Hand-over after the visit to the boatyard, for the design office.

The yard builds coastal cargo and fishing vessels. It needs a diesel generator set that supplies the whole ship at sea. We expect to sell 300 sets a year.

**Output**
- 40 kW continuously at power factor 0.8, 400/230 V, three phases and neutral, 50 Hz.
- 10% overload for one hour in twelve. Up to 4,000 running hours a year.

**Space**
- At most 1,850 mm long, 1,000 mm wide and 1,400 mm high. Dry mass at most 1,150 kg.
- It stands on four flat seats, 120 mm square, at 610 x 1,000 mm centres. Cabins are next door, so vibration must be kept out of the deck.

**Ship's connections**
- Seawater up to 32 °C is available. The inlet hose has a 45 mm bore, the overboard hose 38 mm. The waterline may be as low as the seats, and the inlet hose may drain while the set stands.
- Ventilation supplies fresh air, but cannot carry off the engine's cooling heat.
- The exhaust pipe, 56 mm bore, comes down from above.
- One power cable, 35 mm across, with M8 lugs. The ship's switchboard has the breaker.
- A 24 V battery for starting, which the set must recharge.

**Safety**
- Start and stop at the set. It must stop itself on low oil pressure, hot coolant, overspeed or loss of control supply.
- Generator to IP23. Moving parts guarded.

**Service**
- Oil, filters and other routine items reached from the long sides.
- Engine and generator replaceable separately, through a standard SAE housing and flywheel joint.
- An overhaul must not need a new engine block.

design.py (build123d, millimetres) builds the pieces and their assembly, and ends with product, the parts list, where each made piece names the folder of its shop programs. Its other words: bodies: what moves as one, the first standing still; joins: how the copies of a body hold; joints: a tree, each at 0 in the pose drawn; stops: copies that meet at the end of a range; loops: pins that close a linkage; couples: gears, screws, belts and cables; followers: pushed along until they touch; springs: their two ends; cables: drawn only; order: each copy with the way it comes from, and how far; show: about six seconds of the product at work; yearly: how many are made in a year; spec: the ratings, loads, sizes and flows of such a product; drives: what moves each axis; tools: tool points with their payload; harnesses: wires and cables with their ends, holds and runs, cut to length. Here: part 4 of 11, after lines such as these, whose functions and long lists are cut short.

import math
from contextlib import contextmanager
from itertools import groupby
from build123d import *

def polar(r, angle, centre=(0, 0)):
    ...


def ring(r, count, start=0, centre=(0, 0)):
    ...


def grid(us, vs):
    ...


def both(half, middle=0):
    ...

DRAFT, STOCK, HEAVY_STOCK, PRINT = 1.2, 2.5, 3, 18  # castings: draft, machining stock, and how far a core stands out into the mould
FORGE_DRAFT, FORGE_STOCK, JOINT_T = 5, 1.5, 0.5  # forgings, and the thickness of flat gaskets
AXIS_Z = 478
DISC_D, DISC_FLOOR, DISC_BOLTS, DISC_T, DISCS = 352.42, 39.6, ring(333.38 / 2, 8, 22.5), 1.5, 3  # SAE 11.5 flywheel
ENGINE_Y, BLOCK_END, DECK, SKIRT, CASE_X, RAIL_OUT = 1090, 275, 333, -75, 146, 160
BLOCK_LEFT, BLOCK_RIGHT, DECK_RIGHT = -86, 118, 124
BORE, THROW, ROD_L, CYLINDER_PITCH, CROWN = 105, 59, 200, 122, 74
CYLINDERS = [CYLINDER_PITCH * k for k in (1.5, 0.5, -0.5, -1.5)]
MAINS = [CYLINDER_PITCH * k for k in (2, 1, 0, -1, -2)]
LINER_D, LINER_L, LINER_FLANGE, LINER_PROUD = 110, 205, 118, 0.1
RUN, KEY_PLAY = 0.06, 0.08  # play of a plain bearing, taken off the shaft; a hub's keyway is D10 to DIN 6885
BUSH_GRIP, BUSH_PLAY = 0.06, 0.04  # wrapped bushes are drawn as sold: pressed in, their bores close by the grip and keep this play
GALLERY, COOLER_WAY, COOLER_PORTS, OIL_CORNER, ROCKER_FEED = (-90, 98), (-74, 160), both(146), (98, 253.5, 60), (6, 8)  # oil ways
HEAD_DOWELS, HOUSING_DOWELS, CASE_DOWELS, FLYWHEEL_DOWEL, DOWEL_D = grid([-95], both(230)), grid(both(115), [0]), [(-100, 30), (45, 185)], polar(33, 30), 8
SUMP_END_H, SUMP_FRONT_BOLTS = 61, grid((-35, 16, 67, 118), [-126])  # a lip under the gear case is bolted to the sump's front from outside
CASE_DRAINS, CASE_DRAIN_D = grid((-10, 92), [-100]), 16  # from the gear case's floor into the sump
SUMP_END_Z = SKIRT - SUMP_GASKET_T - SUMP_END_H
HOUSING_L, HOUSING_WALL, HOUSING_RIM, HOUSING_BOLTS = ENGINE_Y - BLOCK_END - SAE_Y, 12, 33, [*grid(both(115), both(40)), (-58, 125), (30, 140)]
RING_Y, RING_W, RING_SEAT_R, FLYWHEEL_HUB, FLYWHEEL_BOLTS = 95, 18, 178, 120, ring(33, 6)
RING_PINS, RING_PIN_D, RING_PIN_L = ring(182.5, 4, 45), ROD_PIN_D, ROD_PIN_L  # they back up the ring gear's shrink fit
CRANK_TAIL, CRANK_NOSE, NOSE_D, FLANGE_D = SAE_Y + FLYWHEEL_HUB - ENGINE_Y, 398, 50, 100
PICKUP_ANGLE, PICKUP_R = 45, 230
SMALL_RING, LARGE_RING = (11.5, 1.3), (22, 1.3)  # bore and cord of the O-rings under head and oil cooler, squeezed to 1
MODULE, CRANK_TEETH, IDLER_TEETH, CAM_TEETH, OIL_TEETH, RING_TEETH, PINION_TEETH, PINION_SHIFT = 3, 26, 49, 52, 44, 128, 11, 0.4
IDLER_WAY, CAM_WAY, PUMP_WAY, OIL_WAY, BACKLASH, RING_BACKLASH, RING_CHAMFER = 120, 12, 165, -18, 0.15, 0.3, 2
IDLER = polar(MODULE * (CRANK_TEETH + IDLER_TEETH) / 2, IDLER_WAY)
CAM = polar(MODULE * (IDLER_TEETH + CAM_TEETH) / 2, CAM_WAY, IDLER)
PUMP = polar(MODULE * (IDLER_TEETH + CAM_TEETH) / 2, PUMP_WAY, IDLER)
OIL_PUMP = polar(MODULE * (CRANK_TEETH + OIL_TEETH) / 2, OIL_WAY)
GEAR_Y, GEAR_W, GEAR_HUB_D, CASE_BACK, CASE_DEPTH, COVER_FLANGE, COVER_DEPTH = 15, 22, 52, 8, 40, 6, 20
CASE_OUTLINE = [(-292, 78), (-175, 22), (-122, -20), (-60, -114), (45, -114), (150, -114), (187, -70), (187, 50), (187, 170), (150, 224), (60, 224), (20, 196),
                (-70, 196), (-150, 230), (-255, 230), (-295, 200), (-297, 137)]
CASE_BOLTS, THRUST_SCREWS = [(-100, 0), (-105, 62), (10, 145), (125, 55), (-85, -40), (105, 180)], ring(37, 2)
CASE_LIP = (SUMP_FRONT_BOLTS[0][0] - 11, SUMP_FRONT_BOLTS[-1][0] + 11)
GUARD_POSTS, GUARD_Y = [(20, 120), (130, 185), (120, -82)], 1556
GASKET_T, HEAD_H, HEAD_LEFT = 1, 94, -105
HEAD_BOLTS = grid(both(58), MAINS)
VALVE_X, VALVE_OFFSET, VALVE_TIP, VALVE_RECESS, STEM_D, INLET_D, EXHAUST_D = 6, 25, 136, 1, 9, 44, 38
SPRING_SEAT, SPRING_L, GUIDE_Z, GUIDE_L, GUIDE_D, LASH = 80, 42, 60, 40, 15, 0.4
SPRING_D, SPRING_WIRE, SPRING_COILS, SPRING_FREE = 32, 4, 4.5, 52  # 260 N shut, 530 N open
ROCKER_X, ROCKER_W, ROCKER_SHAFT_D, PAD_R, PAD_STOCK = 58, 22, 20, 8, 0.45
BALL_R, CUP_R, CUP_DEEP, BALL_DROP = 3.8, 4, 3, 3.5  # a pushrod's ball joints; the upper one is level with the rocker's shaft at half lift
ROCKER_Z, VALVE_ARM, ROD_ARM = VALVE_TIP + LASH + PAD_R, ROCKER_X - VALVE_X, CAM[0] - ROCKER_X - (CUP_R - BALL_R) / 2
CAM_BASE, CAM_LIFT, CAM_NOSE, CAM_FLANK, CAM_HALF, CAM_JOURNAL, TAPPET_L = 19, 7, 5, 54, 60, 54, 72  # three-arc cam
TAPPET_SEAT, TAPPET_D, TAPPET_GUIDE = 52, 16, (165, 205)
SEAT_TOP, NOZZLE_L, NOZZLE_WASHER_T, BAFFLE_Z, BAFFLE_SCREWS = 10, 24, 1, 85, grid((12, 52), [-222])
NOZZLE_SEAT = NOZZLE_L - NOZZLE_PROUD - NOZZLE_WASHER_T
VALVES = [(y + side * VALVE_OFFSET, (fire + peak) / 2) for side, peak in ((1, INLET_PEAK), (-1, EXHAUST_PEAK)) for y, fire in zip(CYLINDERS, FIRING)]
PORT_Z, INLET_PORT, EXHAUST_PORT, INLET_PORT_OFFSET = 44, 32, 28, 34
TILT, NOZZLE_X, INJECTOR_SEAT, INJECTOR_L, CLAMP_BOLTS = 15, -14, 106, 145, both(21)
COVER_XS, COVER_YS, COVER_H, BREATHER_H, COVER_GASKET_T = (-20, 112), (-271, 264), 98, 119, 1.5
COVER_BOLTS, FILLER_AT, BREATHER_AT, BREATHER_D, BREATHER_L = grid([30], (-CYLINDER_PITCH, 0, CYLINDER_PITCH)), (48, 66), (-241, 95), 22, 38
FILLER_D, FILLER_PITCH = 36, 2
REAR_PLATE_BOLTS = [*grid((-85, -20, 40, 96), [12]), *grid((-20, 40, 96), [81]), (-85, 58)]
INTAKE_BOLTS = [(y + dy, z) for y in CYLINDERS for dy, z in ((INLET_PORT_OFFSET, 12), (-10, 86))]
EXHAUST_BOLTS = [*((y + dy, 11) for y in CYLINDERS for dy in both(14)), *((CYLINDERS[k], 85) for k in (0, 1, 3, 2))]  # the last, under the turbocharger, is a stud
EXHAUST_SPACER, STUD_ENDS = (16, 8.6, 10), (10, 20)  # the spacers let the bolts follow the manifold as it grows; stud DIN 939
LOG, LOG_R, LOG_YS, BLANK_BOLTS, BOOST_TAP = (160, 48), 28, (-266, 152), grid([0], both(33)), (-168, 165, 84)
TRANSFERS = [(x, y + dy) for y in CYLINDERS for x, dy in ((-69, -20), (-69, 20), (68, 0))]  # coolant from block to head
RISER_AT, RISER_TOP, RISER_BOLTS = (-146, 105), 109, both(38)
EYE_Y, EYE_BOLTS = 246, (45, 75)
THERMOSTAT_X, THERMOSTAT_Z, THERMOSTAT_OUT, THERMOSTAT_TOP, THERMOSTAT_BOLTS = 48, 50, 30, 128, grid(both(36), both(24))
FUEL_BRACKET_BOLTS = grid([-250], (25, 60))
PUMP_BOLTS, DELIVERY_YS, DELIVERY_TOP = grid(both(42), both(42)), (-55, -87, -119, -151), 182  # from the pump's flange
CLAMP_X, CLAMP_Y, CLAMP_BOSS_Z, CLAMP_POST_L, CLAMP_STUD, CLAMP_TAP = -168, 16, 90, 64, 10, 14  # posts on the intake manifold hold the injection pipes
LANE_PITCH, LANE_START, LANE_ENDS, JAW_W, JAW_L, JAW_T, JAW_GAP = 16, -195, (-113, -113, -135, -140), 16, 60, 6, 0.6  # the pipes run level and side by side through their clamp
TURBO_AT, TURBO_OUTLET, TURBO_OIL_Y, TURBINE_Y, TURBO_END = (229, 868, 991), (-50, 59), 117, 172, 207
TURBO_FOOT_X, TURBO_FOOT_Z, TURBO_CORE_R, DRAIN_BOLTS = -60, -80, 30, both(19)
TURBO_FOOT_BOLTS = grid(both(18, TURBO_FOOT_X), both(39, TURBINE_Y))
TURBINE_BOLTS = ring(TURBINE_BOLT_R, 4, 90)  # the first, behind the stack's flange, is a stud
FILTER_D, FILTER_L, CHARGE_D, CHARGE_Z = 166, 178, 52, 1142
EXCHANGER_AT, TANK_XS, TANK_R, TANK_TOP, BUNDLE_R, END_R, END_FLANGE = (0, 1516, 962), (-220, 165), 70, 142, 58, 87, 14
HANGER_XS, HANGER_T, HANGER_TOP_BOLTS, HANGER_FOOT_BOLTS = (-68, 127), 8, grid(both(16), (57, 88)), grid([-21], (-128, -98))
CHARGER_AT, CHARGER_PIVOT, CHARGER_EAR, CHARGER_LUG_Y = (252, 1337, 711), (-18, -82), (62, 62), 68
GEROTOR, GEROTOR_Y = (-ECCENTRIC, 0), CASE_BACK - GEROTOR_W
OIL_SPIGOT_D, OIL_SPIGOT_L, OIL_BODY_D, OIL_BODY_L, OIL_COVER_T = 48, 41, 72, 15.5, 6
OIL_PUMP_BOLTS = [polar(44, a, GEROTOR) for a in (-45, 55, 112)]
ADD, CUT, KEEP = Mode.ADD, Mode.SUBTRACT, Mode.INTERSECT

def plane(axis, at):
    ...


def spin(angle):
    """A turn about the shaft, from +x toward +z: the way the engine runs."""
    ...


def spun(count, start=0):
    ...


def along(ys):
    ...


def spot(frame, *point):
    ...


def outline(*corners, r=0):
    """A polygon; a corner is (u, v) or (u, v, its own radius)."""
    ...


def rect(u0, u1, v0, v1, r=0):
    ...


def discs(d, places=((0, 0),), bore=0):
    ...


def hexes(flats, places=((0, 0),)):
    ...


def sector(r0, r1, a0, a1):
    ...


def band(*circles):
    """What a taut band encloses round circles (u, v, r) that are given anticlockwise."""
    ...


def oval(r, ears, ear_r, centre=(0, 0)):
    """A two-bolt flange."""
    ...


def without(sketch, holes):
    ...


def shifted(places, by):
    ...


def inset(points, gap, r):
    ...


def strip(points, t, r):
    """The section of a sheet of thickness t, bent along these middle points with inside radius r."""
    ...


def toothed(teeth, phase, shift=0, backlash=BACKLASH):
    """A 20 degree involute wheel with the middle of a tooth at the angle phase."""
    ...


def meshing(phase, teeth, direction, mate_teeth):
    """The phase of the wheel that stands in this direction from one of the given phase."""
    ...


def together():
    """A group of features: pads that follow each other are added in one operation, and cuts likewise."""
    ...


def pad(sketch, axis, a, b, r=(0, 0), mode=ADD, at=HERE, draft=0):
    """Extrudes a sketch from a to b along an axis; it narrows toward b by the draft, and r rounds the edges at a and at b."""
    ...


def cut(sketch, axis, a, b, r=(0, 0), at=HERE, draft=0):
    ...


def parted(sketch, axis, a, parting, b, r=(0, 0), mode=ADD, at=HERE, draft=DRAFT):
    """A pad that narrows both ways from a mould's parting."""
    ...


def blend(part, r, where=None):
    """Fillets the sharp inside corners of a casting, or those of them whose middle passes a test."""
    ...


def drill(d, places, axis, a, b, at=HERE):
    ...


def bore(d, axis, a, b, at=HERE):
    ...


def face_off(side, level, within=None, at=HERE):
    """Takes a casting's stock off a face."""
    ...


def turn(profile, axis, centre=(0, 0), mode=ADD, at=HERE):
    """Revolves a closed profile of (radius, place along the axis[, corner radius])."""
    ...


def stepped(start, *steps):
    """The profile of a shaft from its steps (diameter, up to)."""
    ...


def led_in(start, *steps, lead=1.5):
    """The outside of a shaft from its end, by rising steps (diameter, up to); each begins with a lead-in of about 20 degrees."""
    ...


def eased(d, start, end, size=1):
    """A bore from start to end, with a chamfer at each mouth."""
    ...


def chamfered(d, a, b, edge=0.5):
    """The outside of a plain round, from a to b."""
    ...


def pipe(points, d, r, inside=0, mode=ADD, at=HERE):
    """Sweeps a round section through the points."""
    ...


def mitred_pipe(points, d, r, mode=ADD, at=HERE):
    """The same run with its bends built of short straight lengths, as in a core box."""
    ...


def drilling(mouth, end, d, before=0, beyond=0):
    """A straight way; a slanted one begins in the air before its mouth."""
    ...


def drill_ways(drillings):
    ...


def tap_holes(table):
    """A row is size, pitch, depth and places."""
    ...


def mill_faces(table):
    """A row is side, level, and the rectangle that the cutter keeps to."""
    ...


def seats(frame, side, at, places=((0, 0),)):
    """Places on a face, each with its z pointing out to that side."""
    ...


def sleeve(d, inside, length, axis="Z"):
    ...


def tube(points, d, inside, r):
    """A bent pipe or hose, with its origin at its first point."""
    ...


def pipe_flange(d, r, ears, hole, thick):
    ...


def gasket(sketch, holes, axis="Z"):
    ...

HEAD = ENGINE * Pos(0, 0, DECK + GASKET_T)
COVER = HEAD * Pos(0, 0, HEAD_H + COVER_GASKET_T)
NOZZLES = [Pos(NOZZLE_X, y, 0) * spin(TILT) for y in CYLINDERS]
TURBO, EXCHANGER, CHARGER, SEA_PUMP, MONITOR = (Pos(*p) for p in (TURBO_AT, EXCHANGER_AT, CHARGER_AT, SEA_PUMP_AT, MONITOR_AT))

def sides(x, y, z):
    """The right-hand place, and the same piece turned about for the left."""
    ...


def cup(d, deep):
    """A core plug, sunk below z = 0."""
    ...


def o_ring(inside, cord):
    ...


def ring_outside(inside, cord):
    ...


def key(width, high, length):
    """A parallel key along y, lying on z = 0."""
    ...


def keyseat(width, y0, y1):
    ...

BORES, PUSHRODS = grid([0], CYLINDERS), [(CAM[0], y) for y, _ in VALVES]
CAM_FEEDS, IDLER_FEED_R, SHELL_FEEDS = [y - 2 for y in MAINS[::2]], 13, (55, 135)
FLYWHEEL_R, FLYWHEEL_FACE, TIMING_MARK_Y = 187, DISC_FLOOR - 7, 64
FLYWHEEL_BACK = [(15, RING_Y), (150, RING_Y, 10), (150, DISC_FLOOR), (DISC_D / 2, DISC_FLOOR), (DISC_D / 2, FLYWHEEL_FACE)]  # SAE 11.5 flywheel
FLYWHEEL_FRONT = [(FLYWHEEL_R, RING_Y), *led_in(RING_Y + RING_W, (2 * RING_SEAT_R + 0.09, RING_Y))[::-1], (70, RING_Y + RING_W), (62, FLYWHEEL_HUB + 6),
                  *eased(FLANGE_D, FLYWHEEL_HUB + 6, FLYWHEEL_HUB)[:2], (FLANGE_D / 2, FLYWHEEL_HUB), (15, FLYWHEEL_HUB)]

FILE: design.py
def make_flywheel():
    with BuildPart() as part:
        turn([*FLYWHEEL_BACK, (FLYWHEEL_R, FLYWHEEL_FACE), *FLYWHEEL_FRONT], "Y")
        drill(10, DISC_BOLTS, "Y", DISC_FLOOR, DISC_FLOOR + 26)
        drill(RING_PIN_D, RING_PINS, "Y", RING_Y - RING_PIN_L / 2 - 1, RING_Y)
        cut(discs(DOWEL_D, [FLYWHEEL_DOWEL]) + discs(13, FLYWHEEL_BOLTS), "Y", RING_Y, FLYWHEEL_HUB)
        drill(4, [(TIMING_MARK_Y, 0)], "X", -FLYWHEEL_R, 2 - FLYWHEEL_R)  # top dead centre of the first cylinder
    return part.part


def make_ring_gear():  # its teeth are chamfered toward the starter
    tip = MODULE * (RING_TEETH + 2) / 2
    with BuildPart() as part:
        pad(without(toothed(RING_TEETH, 0, backlash=RING_BACKLASH), discs(2 * RING_SEAT_R)), "Y", 0, RING_W)
        turn([(tip - RING_CHAMFER, RING_W), (tip + 1, RING_W), (tip + 1, RING_W - RING_CHAMFER - 1)], "Y", mode=CUT)
        drill(RING_PIN_D, RING_PINS, "Y", 0, RING_W)
    return part.part


def make_rear_seal():
    return sleeve(FLANGE_D + 25.04, FLANGE_D + 0.02, HOUSING_WALL, "Y")


def make_front_seal():
    return sleeve(90.04, 70.04, 10, "Y")


def make_speed_pickup():
    with BuildPart() as part:
        turn(stepped(196 - PICKUP_R, (16, 16), (20, 118), (12, 128)), "Z")
        pad(hexes(22), "Z", 0, 6)
        pad(hexes(21), "Z", 16, 92)
        pad(hexes(25), "Z", 92, 112)
    return part.part


# ======== Timing gears ========

CRANK_PHASE = 90
IDLER_PHASE = meshing(CRANK_PHASE, CRANK_TEETH, IDLER_WAY, IDLER_TEETH)
CHARGER_HINGE = (CHARGER_AT[0] + CHARGER_PIVOT[0], CHARGER_AT[2] - AXIS_Z + CHARGER_PIVOT[1])


def thrust_outline(more=0):
    return oval(32 + more, THRUST_SCREWS, 10 + more)


def oil_pump_outline(more=0):
    return band(*((*bolt, 11 + more) for bolt in OIL_PUMP_BOLTS), (*GEROTOR, OIL_BODY_D / 2 + more))


PUMP_FLANGE = Pos(PUMP[0], 0, PUMP[1]) * spin(TILT)


def case_windows():
    return discs(70) + [Pos(*CAM) * thrust_outline(1.5)[0], Pos(*OIL_PUMP) * oil_pump_outline(1.5)[0]]


def rough_gear_case():
    back, front = JOINT_T - STOCK, CASE_DEPTH + STOCK
    with BuildPart() as part:
        parted(outline(*CASE_OUTLINE), "Y", back, CASE_BACK, front)
        pad(band((190, 130, 24), (*CHARGER_HINGE, 13)), "Y", CASE_DEPTH - 20 - STOCK, front, draft=DRAFT)
        cut(inset(CASE_OUTLINE, 6.5, 0), "Y", front, CASE_BACK, draft=DRAFT)
        parted(discs(21, CASE_OUTLINE), "Y", back, CASE_BACK, front)
        pad(discs(20, PUMP_BOLTS), "Y", CASE_BACK, GEAR_Y - 2, at=[PUMP_FLANGE], draft=DRAFT)
        cut(case_windows() + discs(70 - 2 * STOCK, [PUMP]), "Y", back, CASE_BACK, draft=DRAFT)
        blend(part, 2)
        pad(rect(*CASE_LIP, SUMP_END_Z, SKIRT - 20, 11), "Y", CASE_BACK, back, draft=DRAFT)
    return part.part


def make_gear_case():
    with BuildPart() as part:
        add(rough_gear_case())
        face_off("-Y", JOINT_T)
        face_off("+Y", CASE_DEPTH)
        face_off("-Y", CASE_DEPTH - 20, discs(22, [CHARGER_HINGE]))
        cut(discs(70, [PUMP]) + discs(50, [IDLER]) + discs(9, CASE_BOLTS + SUMP_FRONT_BOLTS) + discs(DOWEL_D, CASE_DOWELS), "Y", 0, CASE_BACK)
        drill(8, PUMP_BOLTS, "Y", 0, GEAR_Y, at=[PUMP_FLANGE])
        drill(CASE_DRAIN_D, CASE_DRAINS, "Y", 0, GEAR_Y)
        drill(8, CASE_OUTLINE, "Y", CASE_DEPTH - 18, CASE_DEPTH)
        drill(10.5, [CHARGER_HINGE], "Y", 0, CASE_DEPTH)
    return part.part


def make_case_gasket():
    lip = [(-62, -112), (CASE_LIP[0], -112), (CASE_LIP[0], SUMP_END_Z, 11), (CASE_LIP[1], SUMP_END_Z, 11), (CASE_LIP[1], -112), (CASE_X, -112)]
    rim = outline(*lip, (CASE_X, 165), (BLOCK_RIGHT, 200), (BLOCK_RIGHT, 222), (58, 222), (20, 196), (BLOCK_LEFT, 196), (BLOCK_LEFT, 135), (-CASE_X, 62), (-CASE_X, 0), (-122, -20), r=5)
    return gasket(rim, case_windows() + discs(51, [IDLER]) + discs(9, CASE_BOLTS + SUMP_FRONT_BOLTS + CASE_DOWELS) + discs(CASE_DRAIN_D, CASE_DRAINS), "Y")


def make_timing_gasket():
    with BuildPart() as part:
        pad(without(outline(*CASE_OUTLINE), inset(CASE_OUTLINE, 8, 0)) + discs(20, CASE_OUTLINE), "Y", 0, JOINT_T)
        drill(9, CASE_OUTLINE, "Y", 0, JOINT_T)
    return part.part


SEAL_SEAT = stepped(0, (78, COVER_DEPTH - 8), (90, COVER_DEPTH + 2))


def rough_gear_cover():
    face, top = JOINT_T - STOCK, COVER_DEPTH + 2 + STOCK
    with BuildPart() as part:
        with together():
            pad(outline(*CASE_OUTLINE) + discs(20, CASE_OUTLINE), "Y", face, COVER_FLANGE, draft=DRAFT)
            pad(inset(CASE_OUTLINE, 12, 16), "Y", COVER_FLANGE, COVER_DEPTH, r=(0, 6), draft=DRAFT)
            cut(inset(CASE_OUTLINE, 19, 10), "Y", face, COVER_DEPTH - 6, r=(0, 3))
            pad(discs(108) + discs(22, GUARD_POSTS), "Y", 2, top, draft=DRAFT)
            cut(discs(74), "Y", top, COVER_DEPTH, draft=DRAFT)
        blend(part, 2, lambda p: p.Z > -60 or not COVER_FLANGE + 1 < p.Y < COVER_DEPTH - 1)
    return part.part


def make_gear_cover():
    with BuildPart() as part:
        add(rough_gear_cover())
        with together():
            face_off("-Y", JOINT_T)
            face_off("+Y", COVER_DEPTH + 2)
            turn(SEAL_SEAT, "Y", mode=CUT)
            drill(8, GUARD_POSTS, "Y", 8, COVER_DEPTH + 2)
            drill(9, CASE_OUTLINE, "Y", 0, COVER_FLANGE)
    return part.part


def timing_marks(teeth, ways):
    return [polar(MODULE * (teeth / 2 - 2.5), toward) for toward in ways]


def gear(teeth, phase, hole, keyway=None, hub=0, marks=()):
    """marks are the ways toward the wheels that it is timed with."""
    with BuildPart() as part, together():
        pad(toothed(teeth, phase), "Y", 0, GEAR_W)
        if hub:
            pad(discs(GEAR_HUB_D), "Y", -hub, 0)
        turn([(0, -hub), (hole / 2, -hub), *eased(hole, -hub, GEAR_W)[2:], (0, GEAR_W)], "Y", mode=CUT)
        if keyway:
            cut(rect(*both((keyway[0] + KEY_PLAY) / 2), 0, hole / 2 + keyway[1]), "Y", -hub, GEAR_W)
        if marks:
            drill(3, timing_marks(teeth, marks), "Y", GEAR_W - 1, GEAR_W)
    return part.part


GEARS = {  # teeth, phase, bore, keyway, hub, marks
    "crank": (CRANK_TEETH, CRANK_PHASE, NOSE_D, (14, 3.8), 0, [IDLER_WAY]),
    "idler": (IDLER_TEETH, IDLER_PHASE, 44, None, 0, [IDLER_WAY + 180, CAM_WAY, PUMP_WAY]),
    "cam": (CAM_TEETH, meshing(IDLER_PHASE, IDLER_TEETH, CAM_WAY, CAM_TEETH), 30, (8, 3.3), GEAR_Y - 6.1, [CAM_WAY + 180]),
    "pump": (CAM_TEETH, meshing(IDLER_PHASE, IDLER_TEETH, PUMP_WAY, CAM_TEETH) - TILT, 25, (8, 3.3), 0, [PUMP_WAY + 180 - TILT]),
    "oil pump": (OIL_TEETH, meshing(CRANK_PHASE, CRANK_TEETH, OIL_WAY, OIL_TEETH), 17, (5, 2.3), 0, []),
}


def make_crank_gear():
    return gear(*GEARS["crank"])


def make_idler_gear():
    return gear(*GEARS["idler"])


def make_cam_gear():
    return gear(*GEARS["cam"])


def make_pump_gear():
    return gear(*GEARS["pump"])


def make_oil_pump_gear():
    return gear(*GEARS["oil pump"])


def make_gear_key():
    return key(8, 7, 18)


def make_small_key():
    return key(5, 5, 16)


def make_idler_bush():
    return sleeve(44 + BUSH_GRIP, 40 - RUN + BUSH_PLAY + BUSH_GRIP, GEAR_W, "Y")


STUB_OUTSIDE = [*led_in(GEAR_Y + GEAR_W + 0.1, (40 - RUN, GEAR_Y - 0.1)), *chamfered(49.98, GEAR_Y - 0.1, 0)]
STUB_RECESS = [(IDLER_FEED_R + 4, 0), (IDLER_FEED_R + 4, 1.5)]
STUB_WAYS = [drilling((-IDLER_FEED_R, 1.5, 0), (-IDLER_FEED_R, GEAR_Y + GEAR_W / 2 + 2, 0), 4), drilling((-20, GEAR_Y + GEAR_W / 2, 0), (-IDLER_FEED_R, GEAR_Y + GEAR_W / 2, 0), 3)]


def make_idler_stub():  # oil comes in through the recess in its foot
    with BuildPart() as part:
        turn([(0, STUB_OUTSIDE[0][1]), *STUB_OUTSIDE, *STUB_RECESS, (0, STUB_RECESS[1][1])], "Y")
        bore(12.5, "Y", 0, CASE_DEPTH)
        drill_ways(STUB_WAYS)
    return part.part


def make_gear_washer():
    return sleeve(52, 13, 4, "Y")


def make_thrust_plate():
    with BuildPart() as part:
        pad(without(thrust_outline(), discs(41) + discs(9, THRUST_SCREWS)), "Y", 0, 6)
    return part.part


# ======== Camshaft, head and valve gear ========

CAM_REACH = CAM_BASE + CAM_LIFT - CAM_NOSE


def cam_lift(angle):
    """The lift of a flat tappet when the cam's nose stands this far from it."""
    off = abs((angle + 180) % 360 - 180)
    flank_end = math.degrees(math.asin(CAM_REACH * math.sin(math.radians(CAM_HALF)) / (CAM_FLANK - CAM_NOSE)))
    if off < CAM_HALF - flank_end:
        return CAM_REACH * math.cos(math.radians(off)) + CAM_NOSE - CAM_BASE
    return (CAM_FLANK - CAM_BASE) * (1 - math.cos(math.radians(max(CAM_HALF - off, 0))))


def rocker_swing(lift):
    """The angle by which a rocker stands turned at this lift of its pushrod."""
    return math.degrees(sum(math.asin(rise / math.hypot(ROD_ARM, BALL_DROP)) for rise in (BALL_DROP, lift - BALL_DROP)))


def valve_lift(angle):
    return max(VALVE_ARM * math.sin(math.radians(rocker_swing(cam_lift(angle)))) - LASH, 0)

def cam_lobe():
    """Base circle, two flanks and the nose, which points up."""
    centre = polar(CAM_BASE - CAM_FLANK, 90 - CAM_HALF)
    meets = math.degrees(math.atan2(CAM_REACH - centre[1], -centre[0]))
    right = [polar(CAM_FLANK, a, centre) for a in (90 - CAM_HALF, (90 - CAM_HALF + meets) / 2, meets)]
    left = [(-u, v) for u, v in right]
    arcs = (right, (right[2], (0, CAM_BASE + CAM_LIFT), left[2]), left[::-1], (left[0], (0, -CAM_BASE), right[0]))
    return [Face(Wire([Edge.make_three_point_arc(*arc) for arc in arcs]))]


CAM_TAIL, CAM_END, CAM_STEM, LOBE_W, CAM_KEY_YS = MAINS[-1] - 14, BLOCK_END + GEAR_Y + GEAR_W - 0.5, 32, 16, (BLOCK_END + GEAR_Y + 1, BLOCK_END + GEAR_Y + 19)
CAM_JOURNALS = [both(14, MAINS[-1]), both(14), (MAINS[0] - 12, BLOCK_END - 0.1)]
CAM_FRONT = [*led_in(CAM_END, (30.02, BLOCK_END + 6.1)), (20, BLOCK_END + 6.1), (20, BLOCK_END - 0.1)]


def make_camshaft():
    with BuildPart() as part:
        turn([(0, CAM_END), *CAM_FRONT, (CAM_STEM / 2, CAM_FRONT[-1][1]), (CAM_STEM / 2, CAM_TAIL), (0, CAM_TAIL)], "Y")
        for span in CAM_JOURNALS:
            pad(discs(CAM_JOURNAL - RUN), "Y", *span)
        cut(discs(CAM_JOURNAL, bore=CAM_JOURNAL - 3), "Y", -3, 3, at=along(CAM_FEEDS[:2]))  # these grooves pass the oil on
        pad(cam_lobe(), "Y", *both(LOBE_W / 2), at=[Pos(0, y, 0) * spin(-peak) for y, peak in VALVES])
        cut(keyseat(8, *CAM_KEY_YS), "Z", 11, 20)
        bore(12, "Y", CAM_END - 31, CAM_END)
    return part.part


TAPPET_OUTSIDE = [*chamfered(TAPPET_D - 0.04, TAPPET_L, 0)[:2], (TAPPET_D / 2 - 0.02, 5, 1.5), (16, 5), (16, 0)]


def make_tappet():
    with BuildPart() as part:
        turn([(0, TAPPET_L), *TAPPET_OUTSIDE, (0, 0)], "Z")
        bore(PUSHROD_D + 0.2, "Z", TAPPET_SEAT + CUP_DEEP, TAPPET_L)
        with Locations((0, 0, TAPPET_SEAT + CUP_R)):
            Sphere(CUP_R, mode=CUT)
    return part.part


PUSHROD_Z = CAM[1] + CAM_BASE + TAPPET_SEAT
PUSHROD_L, PUSHROD_D, PUSHROD_HEAD = DECK + GASKET_T + ROCKER_Z - BALL_DROP - BALL_R - PUSHROD_Z, 9, (15, 8)
PUSHROD_TOP, PUSHROD_FOOT = PUSHROD_L + CUP_DEEP, [(0, 0), (BALL_R, 0, BALL_R), (BALL_R, 5), (PUSHROD_D / 2, 7)]


def make_pushrod():
    with BuildPart() as part:
        turn([*PUSHROD_FOOT, (PUSHROD_D / 2, PUSHROD_TOP), (0, PUSHROD_TOP)], "Z")
        pad(discs(PUSHROD_HEAD[0]), "Z", PUSHROD_TOP - PUSHROD_HEAD[1], PUSHROD_TOP)
        with Locations((0, 0, PUSHROD_L + CUP_R)):
            Sphere(CUP_R, mode=CUT)
    return part.part


VALVE_PLACES, VALVE_SIZES, COVER_LAND = [(VALVE_X, y) for y, _ in VALVES], ((INLET_D, VALVE_OFFSET), (EXHAUST_D, -VALVE_OFFSET)), COVER_XS[0] - 5
HEAD_WAY = drilling((CAM[0], CAM_FEEDS[0], 0), (ROCKER_X + ROCKER_FEED[0], CYLINDERS[0] + ROCKER_FEED[1], HEAD_H), 5, 3, 3)  # oil to the first pedestal
HEAD_FACES = [("-Z", 0, None), ("-X", HEAD_LEFT, None), ("+X", BLOCK_RIGHT, None), ("-Y", -BLOCK_END, None), ("+Y", BLOCK_END, None),
              ("+Z", HEAD_H, (COVER_LAND, 130, -280, 280)), *(("+Z", HEAD_H, (-110, COVER_LAND, *both(22, y))) for y in MAINS)]
HEAD_THREADS = [
    (10, 1.5, 24, seats(Pos(), "+Z", HEAD_H, grid([ROCKER_X], CYLINDERS))), (8, 1.25, 13, seats(Pos(), "+Z", HEAD_H, COVER_BOLTS)),
    (8, 1.25, 14, seats(Pos(), "-X", HEAD_LEFT, INTAKE_BOLTS + FUEL_BRACKET_BOLTS)), (8, 1.25, 14, seats(Pos(), "+X", BLOCK_RIGHT, EXHAUST_BOLTS + grid([EYE_Y], EYE_BOLTS))),
    (8, 1.25, 14, seats(Pos(), "-Y", -BLOCK_END, REAR_PLATE_BOLTS)), (8, 1.25, 17, seats(Pos(), "+Y", BLOCK_END, shifted(THERMOSTAT_BOLTS, (THERMOSTAT_X, THERMOSTAT_Z)))),
    (10, 1.5, 20, seats(Pos(), "+Y", BLOCK_END, [(at + x, EXCHANGER_AT[2] + z - HEAD.position.Z) for at in HANGER_XS for x, z in HANGER_FOOT_BOLTS])),
    (8, 1.25, 19, [seat for nozzle in NOZZLES for seat in seats(nozzle, "+Z", INJECTOR_SEAT, grid([0], CLAMP_BOLTS))]),
]


def head_window():
    return rect(-32, 32, 30, 60, 10)


def ports(run, wall, mode):
    """Each cylinder's inlet and exhaust port, or the metal round them."""
    inlet = [(VALVE_X, VALVE_OFFSET, -PRINT), (VALVE_X, VALVE_OFFSET, PORT_Z), (-50, INLET_PORT_OFFSET, PORT_Z), (HEAD_LEFT - PRINT, INLET_PORT_OFFSET, PORT_Z)]
    exhaust = [(VALVE_X, -VALVE_OFFSET, -PRINT), (VALVE_X, -VALVE_OFFSET, PORT_Z), (62, 0, PORT_Z), (BLOCK_RIGHT + PRINT, 0, PORT_Z)]
    for path, d in ((inlet, INLET_PORT), (exhaust, EXHAUST_PORT)):
        run(path, d + 2 * wall, 24, mode=mode, at=along(CYLINDERS))


def port_cores():
    with BuildPart() as part:
        ports(pipe, 0, ADD)
    return part.part


def head_core():  # the water jacket
    floor, roof = 11, 74
    with BuildPart() as part, together():
        pad(rect(-83, 78, -252, 248, 10), "Z", floor, roof, r=(3, 3))
        cut(discs(28, HEAD_BOLTS), "Z", floor, roof)
        cut(band((NOZZLE_X - 6, 0, 18), *((VALVE_X, y, d / 2 + 7) for d, y in VALVE_SIZES[::-1])), "Z", floor, 19, at=along(CYLINDERS))
        cut(band(*((VALVE_X, y, 13) for _, y in VALVE_SIZES)), "Z", floor, roof, at=along(CYLINDERS))
        cut(band((0, 0, 15), (24, 0, 12)), "Z", 0, INJECTOR_SEAT, at=NOZZLES)
        cut(rect(ROCKER_X - 12, 90, -12, 12, 8), "Z", PORT_Z, roof, at=along(CYLINDERS))
        cut(outline((ROCKER_X - 6, CYLINDERS[0]), (90, CYLINDERS[0]), (90, MAINS[0]), (80, MAINS[0] - 6)), "Z", 18, roof)
        ports(mitred_pipe, 5, CUT)
        pad(discs(10, TRANSFERS), "Z", -PRINT, floor)
        pad(discs(30, [(THERMOSTAT_X - 22, THERMOSTAT_Z)]), "Y", MAINS[0], BLOCK_END - 7)
        pad(discs(36, [(THERMOSTAT_X, THERMOSTAT_Z)]), "Y", BLOCK_END - 18, BLOCK_END + PRINT)
        pad(head_window(), "Y", -BLOCK_END - PRINT, MAINS[-1])
    return part.part


def rough_cylinder_head():
    stock, ends = HEAVY_STOCK, both(BLOCK_END + HEAVY_STOCK)
    with BuildPart() as part:
        pad(rect(HEAD_LEFT - stock, BLOCK_RIGHT + stock, *ends, 12), "Z", -stock, HEAD_H)
        pad(outline((COVER_LAND, ends[0]), (BLOCK_RIGHT + stock, ends[0], 12), (BLOCK_RIGHT + stock, ends[1], 12), (COVER_LAND, ends[1])) + discs(30, HEAD_BOLTS[:5]), "Z", HEAD_H, HEAD_H + stock)
        blend(part, 2)
        pad(oval(13, grid([0], CLAMP_BOLTS), 10), "Z", INJECTOR_SEAT - 16, INJECTOR_SEAT + STOCK, at=NOZZLES)
        for core in (head_core(), port_cores()):
            add(core, mode=CUT)
        blend(part, 3, lambda p: p.Z < 12 and abs(p.X) < 40)
    return part.part


def make_cylinder_head():
    with BuildPart() as part:
        add(rough_cylinder_head())
        with together():
            mill_faces(HEAD_FACES)
            face_off("+Z", INJECTOR_SEAT, rect(-14, 14, -35, 35), NOZZLES)
            # seats, guides and ways
            for d, y in VALVE_SIZES:
                turn(stepped(0, (d + 3, SEAT_TOP), (d - 6, 15)), "Z", (VALVE_X, y), CUT, along(CYLINDERS))
            drill(GUIDE_D, VALVE_PLACES, "Z", 30, SPRING_SEAT)
            drill(34, VALVE_PLACES, "Z", SPRING_SEAT, HEAD_H)
            turn(stepped(-3, (7.4, NOZZLE_SEAT), (17.5, INJECTOR_SEAT)), "Z", mode=CUT, at=NOZZLES)
            cut(discs(15, HEAD_BOLTS) + discs(16, PUSHRODS), "Z", 0, HEAD_H)
            drill(DOWEL_D, HEAD_DOWELS, "Z", 0, 8)
            drill_ways([HEAD_WAY])
            tap_holes(HEAD_THREADS)
    return part.part


def seat_profile(d):
    """A seat ring's bore from its 45 degree face, and its outside."""
    low = VALVE_RECESS + 1.5
    return [(d / 2 + 0.5, low), (d / 2 - 3, low + 3.5), (d / 2 - 3, SEAT_TOP)], [(d / 2 + 1.54, low), (d / 2 + 1.54, SEAT_TOP)]


def seat_ring(d):
    inside, outside = seat_profile(d)
    with BuildPart() as part:
        turn([*inside, *reversed(outside)], "Z")
    return part.part


def make_inlet_seat():
    return seat_ring(INLET_D)


def make_exhaust_seat():
    return seat_ring(EXHAUST_D)


def make_stem_seal():
    with BuildPart() as part:
        turn([(GUIDE_D / 2 - 0.2, -6), (9.5, -6), (9.5, 2), (6, 4), (STEM_D / 2, 4), (STEM_D / 2, 0), (GUIDE_D / 2 - 0.2, 0)], "Z")
    return part.part


DECK_WAYS = [*TRANSFERS, (CAM[0], CAM_FEEDS[0])]  # coolant, and the rockers' oil


def make_head_gasket():
    """It carries the fire rings, which take the bolts' load, and an O-ring round each way for coolant and oil and round each pushrod."""
    holes = discs(LINER_FLANGE + 0.2, BORES) + discs(15, HEAD_BOLTS) + discs(DOWEL_D + 0.2, HEAD_DOWELS) + discs(ring_outside(*SMALL_RING), DECK_WAYS) + discs(ring_outside(*LARGE_RING), PUSHRODS)
    with BuildPart() as part:
        pad(without(rect(HEAD_LEFT, BLOCK_RIGHT, *both(BLOCK_END), 5), holes), "Z", 0, GASKET_T)
    return part.part


def make_fire_ring():  # soft steel, squeezed between the head and the liner's proud flange
    return sleeve(LINER_FLANGE, BORE + 2, GASKET_T - LINER_PROUD)


def make_small_o_ring():
    return o_ring(*SMALL_RING)


def make_large_o_ring():
    return o_ring(*LARGE_RING)


def make_head_end_plate():
    with BuildPart() as part:
        pad(outline((-100, 1, 8), (114, 1, 8), (114, HEAD_H - 1, 8), (-50, HEAD_H - 1, 10), (-50, 138, 24), (-100, 138, 24)), "Y", -8, 0)
        cut(discs(30, [(-75, 113)]) + discs(9, REAR_PLATE_BOLTS), "Y", -8, 0)
    return part.part


def make_end_plate_gasket():
    return gasket(rect(-100, 114, 1, HEAD_H - 1, 8), head_window() + discs(9, REAR_PLATE_BOLTS), "Y")


def make_lifting_eye():
    with BuildPart() as part:
        pad(strip([(4, -16), (4, 24), (86, 24)], 8, 12), "Z", 30, 158)
        pad(outline((0, 30), (26, 30, 8), (86, 100, 20), (86, 158, 27), (30, 158, 27), (30, 90, 6), (0, 90)), "Y", -16, 28, mode=KEEP)
        drill(30, [(58, 130)], "Y", 20, 28)
        drill(9, grid([0], EYE_BOLTS), "X", 0, 8)
    return part.part


VALVE_L, STEM_R = VALVE_TIP - VALVE_RECESS, STEM_D / 2 - 0.025
COLLET_GROOVE = (VALVE_L - 11, VALVE_L - 8)


def valve_head(d):
    return [(d / 2, 0), (d / 2, 2), (d / 2 - 3.5, 5.5), (STEM_R, 12, 8)]


def valve(d):
    with BuildPart() as part:
        turn([(0, 0), *valve_head(d), *chamfered(2 * STEM_R, 0, VALVE_L)[2:], (0, VALVE_L)], "Z")
        cut(discs(STEM_D, bore=7), "Z", *COLLET_GROOVE)
    return part.part


def make_inlet_valve():
    return valve(INLET_D)


def make_exhaust_valve():
    return valve(EXHAUST_D)


GUIDE_OUTSIDE = led_in(0, (GUIDE_D + 0.04, GUIDE_L))


def make_valve_guide():
    with BuildPart() as part:
        turn([(STEM_D / 2, 0), *GUIDE_OUTSIDE, (STEM_D / 2, GUIDE_L)], "Z")
    return part.part


def make_valve_spring():
    return sleeve(SPRING_D, SPRING_D - 2 * SPRING_WIRE, SPRING_L)


LOADED_SPRING_L = SPRING_L - max(valve_lift(peak) for _, peak in VALVES)


def make_loaded_valve_spring():
    return sleeve(SPRING_D, SPRING_D - 2 * SPRING_WIRE, LOADED_SPRING_L)


RETAINER = [(5.8, -3), (11.8, -3), (11.8, 0), (16, 0), (16, 3), (10, 7), (7.5, 7)]


def make_spring_retainer():
    with BuildPart() as part:
        turn(RETAINER, "Z")
    return part.part


def make_valve_collet():
    stem, groove = STEM_D / 2 - 0.025, VALVE_TIP - SPRING_SEAT - SPRING_L - 11
    with BuildPart() as part:
        turn([(stem, -3), (5.8, -3), (7.5, 7), (stem, 7), (stem, groove + 3), (3.5, groove + 3), (3.5, groove), (stem, groove)], "Z")
        cut(rect(-10, 0.2, -10, 10), "Z", -3, 7)
    return part.part


def rough_rocker():
    with BuildPart() as part:
        pad(discs(31), "Y", *both(ROCKER_W / 2 + 1))
        pad(band((-VALVE_ARM, 2, 4), (0, 2, 12)), "Y", -3.5, 3.5)
        pad(band((-VALVE_ARM, -PAD_STOCK, PAD_R), (-VALVE_ARM, 0, PAD_R)), "Y", -5, 5)
        pad(outline((0, -4), (24, 8, 4), (ROD_ARM + 9, 8, 2), (ROD_ARM + 9, 20, 2), (20, 20, 4), (0, 14)), "Y", -8, 8)
        blend(part, 1, lambda p: p.X > -20)
        bore(ROCKER_SHAFT_D - 2, "Y", *both(ROCKER_W))
    return part.part


def make_rocker():
    with BuildPart() as part:
        add(rough_rocker())
        for side, level in zip(("-Y", "+Y"), both(ROCKER_W / 2)):
            face_off(side, level)
        cut(sector(PAD_R, PAD_R + 1, 180, 330), "Y", *both(ROCKER_W), at=[Pos(-VALVE_ARM, 0, 0)])  # the pad is ground
        bore(ROCKER_SHAFT_D, "Y", *both(ROCKER_W))
        cut(discs(8, [(ROD_ARM, 0)]) + discs(2), "Z", 0, 20)
    return part.part


def make_lash_screw():
    with BuildPart() as part:
        with Locations((0, 0, -BALL_DROP)):
            Sphere(BALL_R)
        turn(stepped(-BALL_DROP, (5.5, 4), (8, 29)), "Z")
        cut(rect(-5, 5, -0.6, 0.6), "Z", 27, 29)
    return part.part


SHAFT_PLUG = (14, 5)  # DIN 443
ROCKER_END, CIRCLIP_GROOVE = CYLINDERS[0] + VALVE_OFFSET + ROCKER_W / 2 + 0.2, (19, 1.3)  # DIN 471
ROCKER_TIP, PEDESTAL_H, PEDESTAL_W = ROCKER_END + 4.8, ROCKER_Z - HEAD_H + 19.6, 2 * VALVE_OFFSET - ROCKER_W - 0.4


def make_rocker_shaft():  # hollow, with an oil hole under each rocker
    with BuildPart() as part:
        pad(discs(ROCKER_SHAFT_D - 0.04, bore=12), "Y", *both(ROCKER_TIP))
        cut(discs(ROCKER_SHAFT_D, bore=CIRCLIP_GROOVE[0]), "Y", ROCKER_END, ROCKER_END + CIRCLIP_GROOVE[1], at=sides(0, 0, 0))
        bore(SHAFT_PLUG[0], "Y", ROCKER_TIP - SHAFT_PLUG[1], ROCKER_TIP, at=sides(0, 0, 0))
        drill(11, BORES, "Z", -12, 12)
        drill(3, [(0, y) for y, _ in VALVES], "Z", -12, 0)
    return part.part


def make_shaft_circlip():
    with BuildPart() as part:
        pad(sector(9.5, 12.5, 105, 435), "Y", 0, 1.2)
    return part.part


def make_shaft_plug():
    return cup(*SHAFT_PLUG)


def make_rocker_pedestal():  # oil rises round its bolt
    with BuildPart() as part:
        pad(outline((-19, 0), (19, 0), (16, PEDESTAL_H, 5), (-16, PEDESTAL_H, 5)), "Y", *both(PEDESTAL_W / 2))
        drill(ROCKER_SHAFT_D, [(0, ROCKER_Z - HEAD_H)], "Y", *both(PEDESTAL_W / 2))
        bore(11, "Z", 0, PEDESTAL_H)
        cut(band((0, 0, 3), (*ROCKER_FEED, 3)), "Z", 0, 2)
    return part.part


SPACER_D, SPACER_BORE, SPACER_L = 25, ROCKER_SHAFT_D + 0.4, CYLINDER_PITCH - 2 * VALVE_OFFSET - ROCKER_W - 0.4


def make_rocker_spacer():
    return sleeve(SPACER_D, SPACER_BORE, SPACER_L, "Y")


def cover_plan(more):
    return rect(COVER_XS[0] - more, COVER_XS[1] + more, COVER_YS[0] - more, COVER_YS[1] + more, 20 + more)


def breather_plan(wall):
    return rect(COVER_XS[0] + wall, COVER_XS[1] - wall, COVER_YS[0] + wall, -165 - wall, 20 - wall)


def rocker_cover_core():
    with BuildPart() as part:
        pad(cover_plan(-4.5), "Z", -PRINT, COVER_H - 4.5, r=(0, 10))
        pad(cover_plan(-2.3), "Z", 4, 23, r=(2, 2))  # the wall stays even behind the step
        pad(breather_plan(5), "Z", 0, BREATHER_H - 5, r=(0, 9))
        cut(discs(18, COVER_BOLTS), "Z", COVER_H - 10, COVER_H)
        cut(discs(10, BAFFLE_SCREWS), "Z", BAFFLE_Z, BREATHER_H)
        pad(discs(FILLER_D - 7, [FILLER_AT]), "Z", 0, COVER_H + 10 + PRINT)
    return part.part


def rough_rocker_cover():
    with BuildPart() as part:
        pad(cover_plan(0), "Z", 0, COVER_H, r=(0, 14))
        pad(cover_plan(3.5), "Z", -STOCK, 9)
        pad(discs(52, [FILLER_AT]), "Z", COVER_H - 4, COVER_H + 10 + STOCK)
        blend(part, 2)
        pad(breather_plan(-1), "Z", 0, BREATHER_H, r=(0, 14))
        pad(cover_plan(2.2), "Z", 0, 27, r=(0, 1))  # a step runs round its skirt
        pad(rect(5, 88, 9, BREATHER_H - 12, 10), "Y", COVER_YS[0] - 3, COVER_YS[0] + 2)
        add(rocker_cover_core(), mode=CUT)
        blend(part, 2, lambda p: any(math.dist((p.X, p.Y), boss) < 10 for boss in COVER_BOLTS + BAFFLE_SCREWS))
    return part.part


def make_rocker_cover():
    with BuildPart() as part:
        add(rough_rocker_cover())
        with together():
            face_off("-Z", 0)
            face_off("+Z", COVER_H + 10, discs(54, [FILLER_AT]))
            cut(discs(FILLER_D, [FILLER_AT]) + discs(9, COVER_BOLTS), "Z", COVER_H - 10, COVER_H + 10)
            drill(4, BAFFLE_SCREWS, "Z", BAFFLE_Z, BAFFLE_Z + 14)
            drill(BREATHER_D + 0.1, [BREATHER_AT], "X", COVER_XS[0] - 2, COVER_XS[0] + 10)
    return part.part


def make_breather_stub():
    return sleeve(BREATHER_D, BREATHER_D - 4, BREATHER_L, "X")


def make_breather_baffle():  # keeps thrown oil from the breather
    with BuildPart() as part:
        pad(strip([(-262, -0.5), (-200, -0.5), (-200, 18)], 1, 1), "X", -9, 72)
        drill(4.5, BAFFLE_SCREWS, "Z", -1, 0)
    return part.part


def make_cover_gasket():  # 2 thick, squeezed to 1.5
    with BuildPart() as part:
        pad(without(cover_plan(3.5), cover_plan(-4)), "Z", *both(1, -COVER_GASKET_T / 2))
    return part.part


def make_oil_filler_cap():
    with BuildPart() as part:
        turn([(0, -10), (FILLER_D / 2, -10), (FILLER_D / 2, 0), (33, 0), (33, 15, 3), (0, 15)], "Z")
        drill(10, ring(36, 10), "Z", 3, 15)
    return part.part


BREATHER_START = spot(COVER, COVER_XS[0] - 4, *BREATHER_AT)
BREATHER_PATH = [BREATHER_START, BREATHER_START - (88, 0, 0), (-150, 849, 830), (-165, 849, 640), (-180, 849, 480), (-180, 849, 212)]


def make_breather_hose():
    return tube(BREATHER_PATH, 33, 22, 60)


# ======== Air and exhaust ========


INTAKE_FACE, INTAKE_PORTS, RISER_EARS = HEAD_LEFT - JOINT_T, [(y + INLET_PORT_OFFSET, PORT_Z) for y in CYLINDERS], shifted(grid([0], RISER_BOLTS), RISER_AT)
PLENUM_X, PLENUM_YS, PLENUM_ZS, INTAKE_BOSS_L = -186, (-210, 246), (24, 74), 58
JAW_GROOVES, JAW_BOLTS, CLAMP_RISE = [LANE_PITCH * k for k in (1.5, 0.5, -0.5, -1.5)], grid([0], both(LANE_PITCH)), JAW_T + JAW_GAP / 2
LANES, CLAMP_POSTS = [CLAMP_Y + y for y in JAW_GROOVES], shifted(JAW_BOLTS, (CLAMP_X, CLAMP_Y))


def intake_flange():
    return rect(PLENUM_YS[0] - 3, PLENUM_YS[1] + 3, 2, HEAD_H, 10)


def intake_core():
    with BuildPart() as part:
        pad(rect(PLENUM_X + 5, HEAD_LEFT - 8, PLENUM_ZS[0] + 5, PLENUM_ZS[1] - 5, 9), "Y", PLENUM_YS[0] + 5, PLENUM_YS[1] - 5, r=(7, 7))
        pad(discs(INLET_PORT, INTAKE_PORTS), "X", HEAD_LEFT - 20, HEAD_LEFT + PRINT)
        pad(discs(48, [RISER_AT]), "Z", 60, RISER_TOP + PRINT)
    return part.part


def rough_intake_manifold():
    with BuildPart() as part:
        parted(rect(PLENUM_X, HEAD_LEFT + 8, *PLENUM_YS, 14), "Z", PLENUM_ZS[0], sum(PLENUM_ZS) / 2, PLENUM_ZS[1], r=(12, 12))
        split(bisect_by=plane("X", HEAD_LEFT - 8), keep=Keep.BOTTOM)
        pad(intake_flange(), "X", HEAD_LEFT - 8, INTAKE_FACE + STOCK)
        blend(part, 2)
        pad(discs(60, [RISER_AT]), "Z", 60, RISER_TOP)
        pad(oval(33, RISER_EARS, 11, RISER_AT), "Z", RISER_TOP - 14, RISER_TOP - JOINT_T + STOCK)
        pad(discs(22, [BOOST_TAP[:2]]), "Z", 60, BOOST_TAP[2] + STOCK)
        blend(part, 2, lambda p: p.Z > PLENUM_ZS[1] + 3 and p.X < HEAD_LEFT - 11 or p.Y > RISER_AT[1] + 40 and p.X < RISER_AT[0])
        pad(rect(*both(7.5, INTAKE_BOLTS[-1][0]), 58, INTAKE_BOLTS[-1][1] + 7.5, 7), "X", HEAD_LEFT - INTAKE_BOSS_L, HEAD_LEFT - 8)  # long boss of the last bolt
        pad(discs(18, CLAMP_POSTS), "Z", PLENUM_ZS[1] - 8, CLAMP_BOSS_Z + STOCK, draft=DRAFT)
        add(intake_core(), mode=CUT)
    return part.part


def make_intake_manifold():
    with BuildPart() as part:
        add(rough_intake_manifold())
        with together():
            face_off("+X", INTAKE_FACE)
            face_off("+Z", RISER_TOP - JOINT_T)
            face_off("+Z", BOOST_TAP[2], discs(25, [BOOST_TAP[:2]]))
            drill(9, INTAKE_BOLTS, "X", HEAD_LEFT - 8, HEAD_LEFT)
            drill(9, INTAKE_BOLTS[-1:], "X", HEAD_LEFT - INTAKE_BOSS_L, HEAD_LEFT)
            drill(10, [BOOST_TAP[:2]], "Z", 60, BOOST_TAP[2])
            drill(8, RISER_EARS, "Z", RISER_TOP - 14, RISER_TOP)
            face_off("+Z", CLAMP_BOSS_Z, discs(20, CLAMP_POSTS))
            drill(8, CLAMP_POSTS, "Z", CLAMP_BOSS_Z - CLAMP_STUD - 1, CLAMP_BOSS_Z)
    return part.part


def make_intake_gasket():
    return gasket(intake_flange(), discs(INLET_PORT + 1, INTAKE_PORTS) + discs(9, INTAKE_BOLTS), "X")


def make_riser_gasket():
    ears = grid([0], RISER_BOLTS)
    return gasket(oval(33, ears, 9), discs(49) + discs(9, ears))


RISER = HEAD * Pos(*RISER_AT, RISER_TOP)
CHARGE_FROM, CHARGE_TO = (Vector(p.X, p.Y, CHARGE_Z) for p in (RISER.position, spot(TURBO, *TURBO_OUTLET, 0)))
CHARGE_WAY = (CHARGE_TO - CHARGE_FROM).normalized()
CHARGE_PATH = [RISER.position, CHARGE_FROM, CHARGE_TO - CHARGE_WAY * 75]
ELBOW_PATH = [CHARGE_TO - CHARGE_WAY * 115, CHARGE_TO, CHARGE_TO - (0, 0, 85)]


def make_charge_pipe():
    return tube(CHARGE_PATH, CHARGE_D, CHARGE_D - 4, 85)


def make_charge_flange():
    return pipe_flange(CHARGE_D, 33, RISER_BOLTS, 9, 8)


def make_charge_elbow():
    return tube(ELBOW_PATH, CHARGE_D + 9, CHARGE_D, 58)


def make_turbo_compressor():
    with BuildPart() as part:
        turn([(0, 0), (31, 0), (31, 30), (68, 30, 24), (68, 88, 10), (72, 88), (72, 96), (TURBO_CORE_R - 4, 96), (TURBO_CORE_R - 4, TURBINE_Y - 26), (0, TURBINE_Y - 26)], "Y")
        pad(discs(CHARGE_D, [TURBO_OUTLET]), "Z", 0, 90)
        pad(rect(-26, 26, *both(12, TURBO_OIL_Y), 4), "Z", *both(TURBO_CORE_R))
        pad(discs(14, ring(70, 6, 15)), "Y", 80, 100)
        turn([(0, 0), (25, 0), (25, 46), (60, 46, 10), (60, 78, 10), (5, 78), (5, TURBINE_Y), (0, TURBINE_Y)], "Y", mode=CUT)
        drill(CHARGE_D - 10, [TURBO_OUTLET], "Z", 8, 90)
        drill(10, [(0, TURBO_OIL_Y)], "Z", *both(TURBO_CORE_R))
        drill(6, grid(DRAIN_BOLTS, [TURBO_OIL_Y]), "Z", -TURBO_CORE_R, 17 - TURBO_CORE_R)
    return part.part


def turbo_neck(wall):
    return rect(*both(24 - wall, TURBO_FOOT_X + 4), *both(24 - wall, TURBINE_Y), 12 - wall)


def turbo_foot():
    return rect(*both(30, TURBO_FOOT_X), *both(50, TURBINE_Y), 10)


def make_turbo_turbine():
    with BuildPart() as part:
        turn([(0, TURBINE_Y - 26), (64, TURBINE_Y - 26, 22), (64, TURBINE_Y + 26, 22), (0, TURBINE_Y + 26)], "Y")
        pad(discs(104), "Y", TURBINE_Y, TURBO_END)
        pad(turbo_neck(0), "Z", TURBO_FOOT_Z, 0, r=(0, 10))
        pad(turbo_foot(), "Z", TURBO_FOOT_Z, TURBO_FOOT_Z + 10)
        turn([(0, TURBINE_Y - 26), (6, TURBINE_Y - 26), (6, TURBINE_Y - 19), (56, TURBINE_Y - 19, 15), (56, TURBINE_Y + 19, 15), (27, TURBINE_Y + 19), (27, TURBO_END), (0, TURBO_END)], "Y", mode=CUT)
        cut(turbo_neck(7), "Z", TURBO_FOOT_Z, -10)
        drill(9, TURBO_FOOT_BOLTS, "Z", TURBO_FOOT_Z, TURBO_FOOT_Z + 10)
        drill(8, TURBINE_BOLTS, "Y", TURBO_END - 13, TURBO_END)
    return part.part


def make_turbo_rotor():
    with BuildPart() as part:
        turn([(0, 40), (6, 40), (8, 70, 14), (30, 74), (30, 77), (4.96, 77), (4.96, TURBINE_Y - 18), (28, TURBINE_Y - 18), (28, TURBINE_Y - 15), (9, TURBINE_Y - 10, 12), (7, TURBINE_Y + 18), (0, TURBINE_Y + 18)], "Y")
        pad(outline((5, 48), (22, 48), (29, 75), (5, 75)) + outline((5, TURBINE_Y - 16), (27, TURBINE_Y - 16), (24, TURBINE_Y + 16), (5, TURBINE_Y + 16)), "Z", -0.5, 0.5, at=spun(8, 20))
    return part.part


FILTER_NECK = 14


def make_air_filter():
    with BuildPart() as part:
        turn([(0, 2 - FILTER_L), (56, 2 - FILTER_L), (58, -FILTER_L), (FILTER_D / 2, -FILTER_L, 3), (FILTER_D / 2, 12 - FILTER_L), (FILTER_D / 2 - 3, 12 - FILTER_L), (FILTER_D / 2 - 3, -12),
              (FILTER_D / 2, -12), (FILTER_D / 2, 0, 3), (36, 0), (36, FILTER_NECK), (31, FILTER_NECK), (31, -12), (52, -12), (52, 12 - FILTER_L), (0, 12 - FILTER_L)], "Y")
        turn(stepped(2 - FILTER_L, (22, 0.5 - FILTER_L), (8, -18 - FILTER_L)), "Y")  # stud, washer and nut of the end cap
        pad(hexes(15), "Y", -7 - FILTER_L, 0.5 - FILTER_L)
    return part.part


def make_air_filter_mesh():
    radius, length, columns, rows = FILTER_D / 2 - 3, FILTER_L - 24, 32, 10
    with BuildPart() as part:
        pad(discs(2 * radius + 1.6, bore=2 * radius), "Y", 0, length)
        eyes = [f for k in range(rows) for f in outline(*shifted(ring(4.5, 4), (7.5 + 14.6 * k, 0)))]
        cut(eyes, "X", radius - 2, radius + 2, at=spun(columns, 3) + [Pos(0, 7.3, 0) * s for s in spun(columns, 3 + 180 / columns)])
    return part.part


TURBO_ON_HEAD = [HEAD.inverse() * TURBO]
FIRST_RUNNER = [(BLOCK_RIGHT, CYLINDERS[0], PORT_Z), (BLOCK_RIGHT + 26, CYLINDERS[0], PORT_Z), (LOG[0] + 2, LOG_YS[1] - 40, PORT_Z)]
EXHAUST_FACE, BLANK_EARS = BLOCK_RIGHT + JOINT_T, shifted(BLANK_BOLTS, LOG)


def port_flange():
    return band((-14, 12, 10), (14, 12, 10), (10, PORT_Z, 16), (0, 84, 10), (-10, PORT_Z, 16))


def stud_notch():  # in the manifold's flange for the turbocharger, the way for the nut under it
    x, y, _ = spot(TURBO_ON_HEAD[0].inverse(), BLOCK_RIGHT, EXHAUST_BOLTS[-1][0], 0)
    return rect(x, x + STUD_ENDS[1] + 8, *both(14, y), 5)
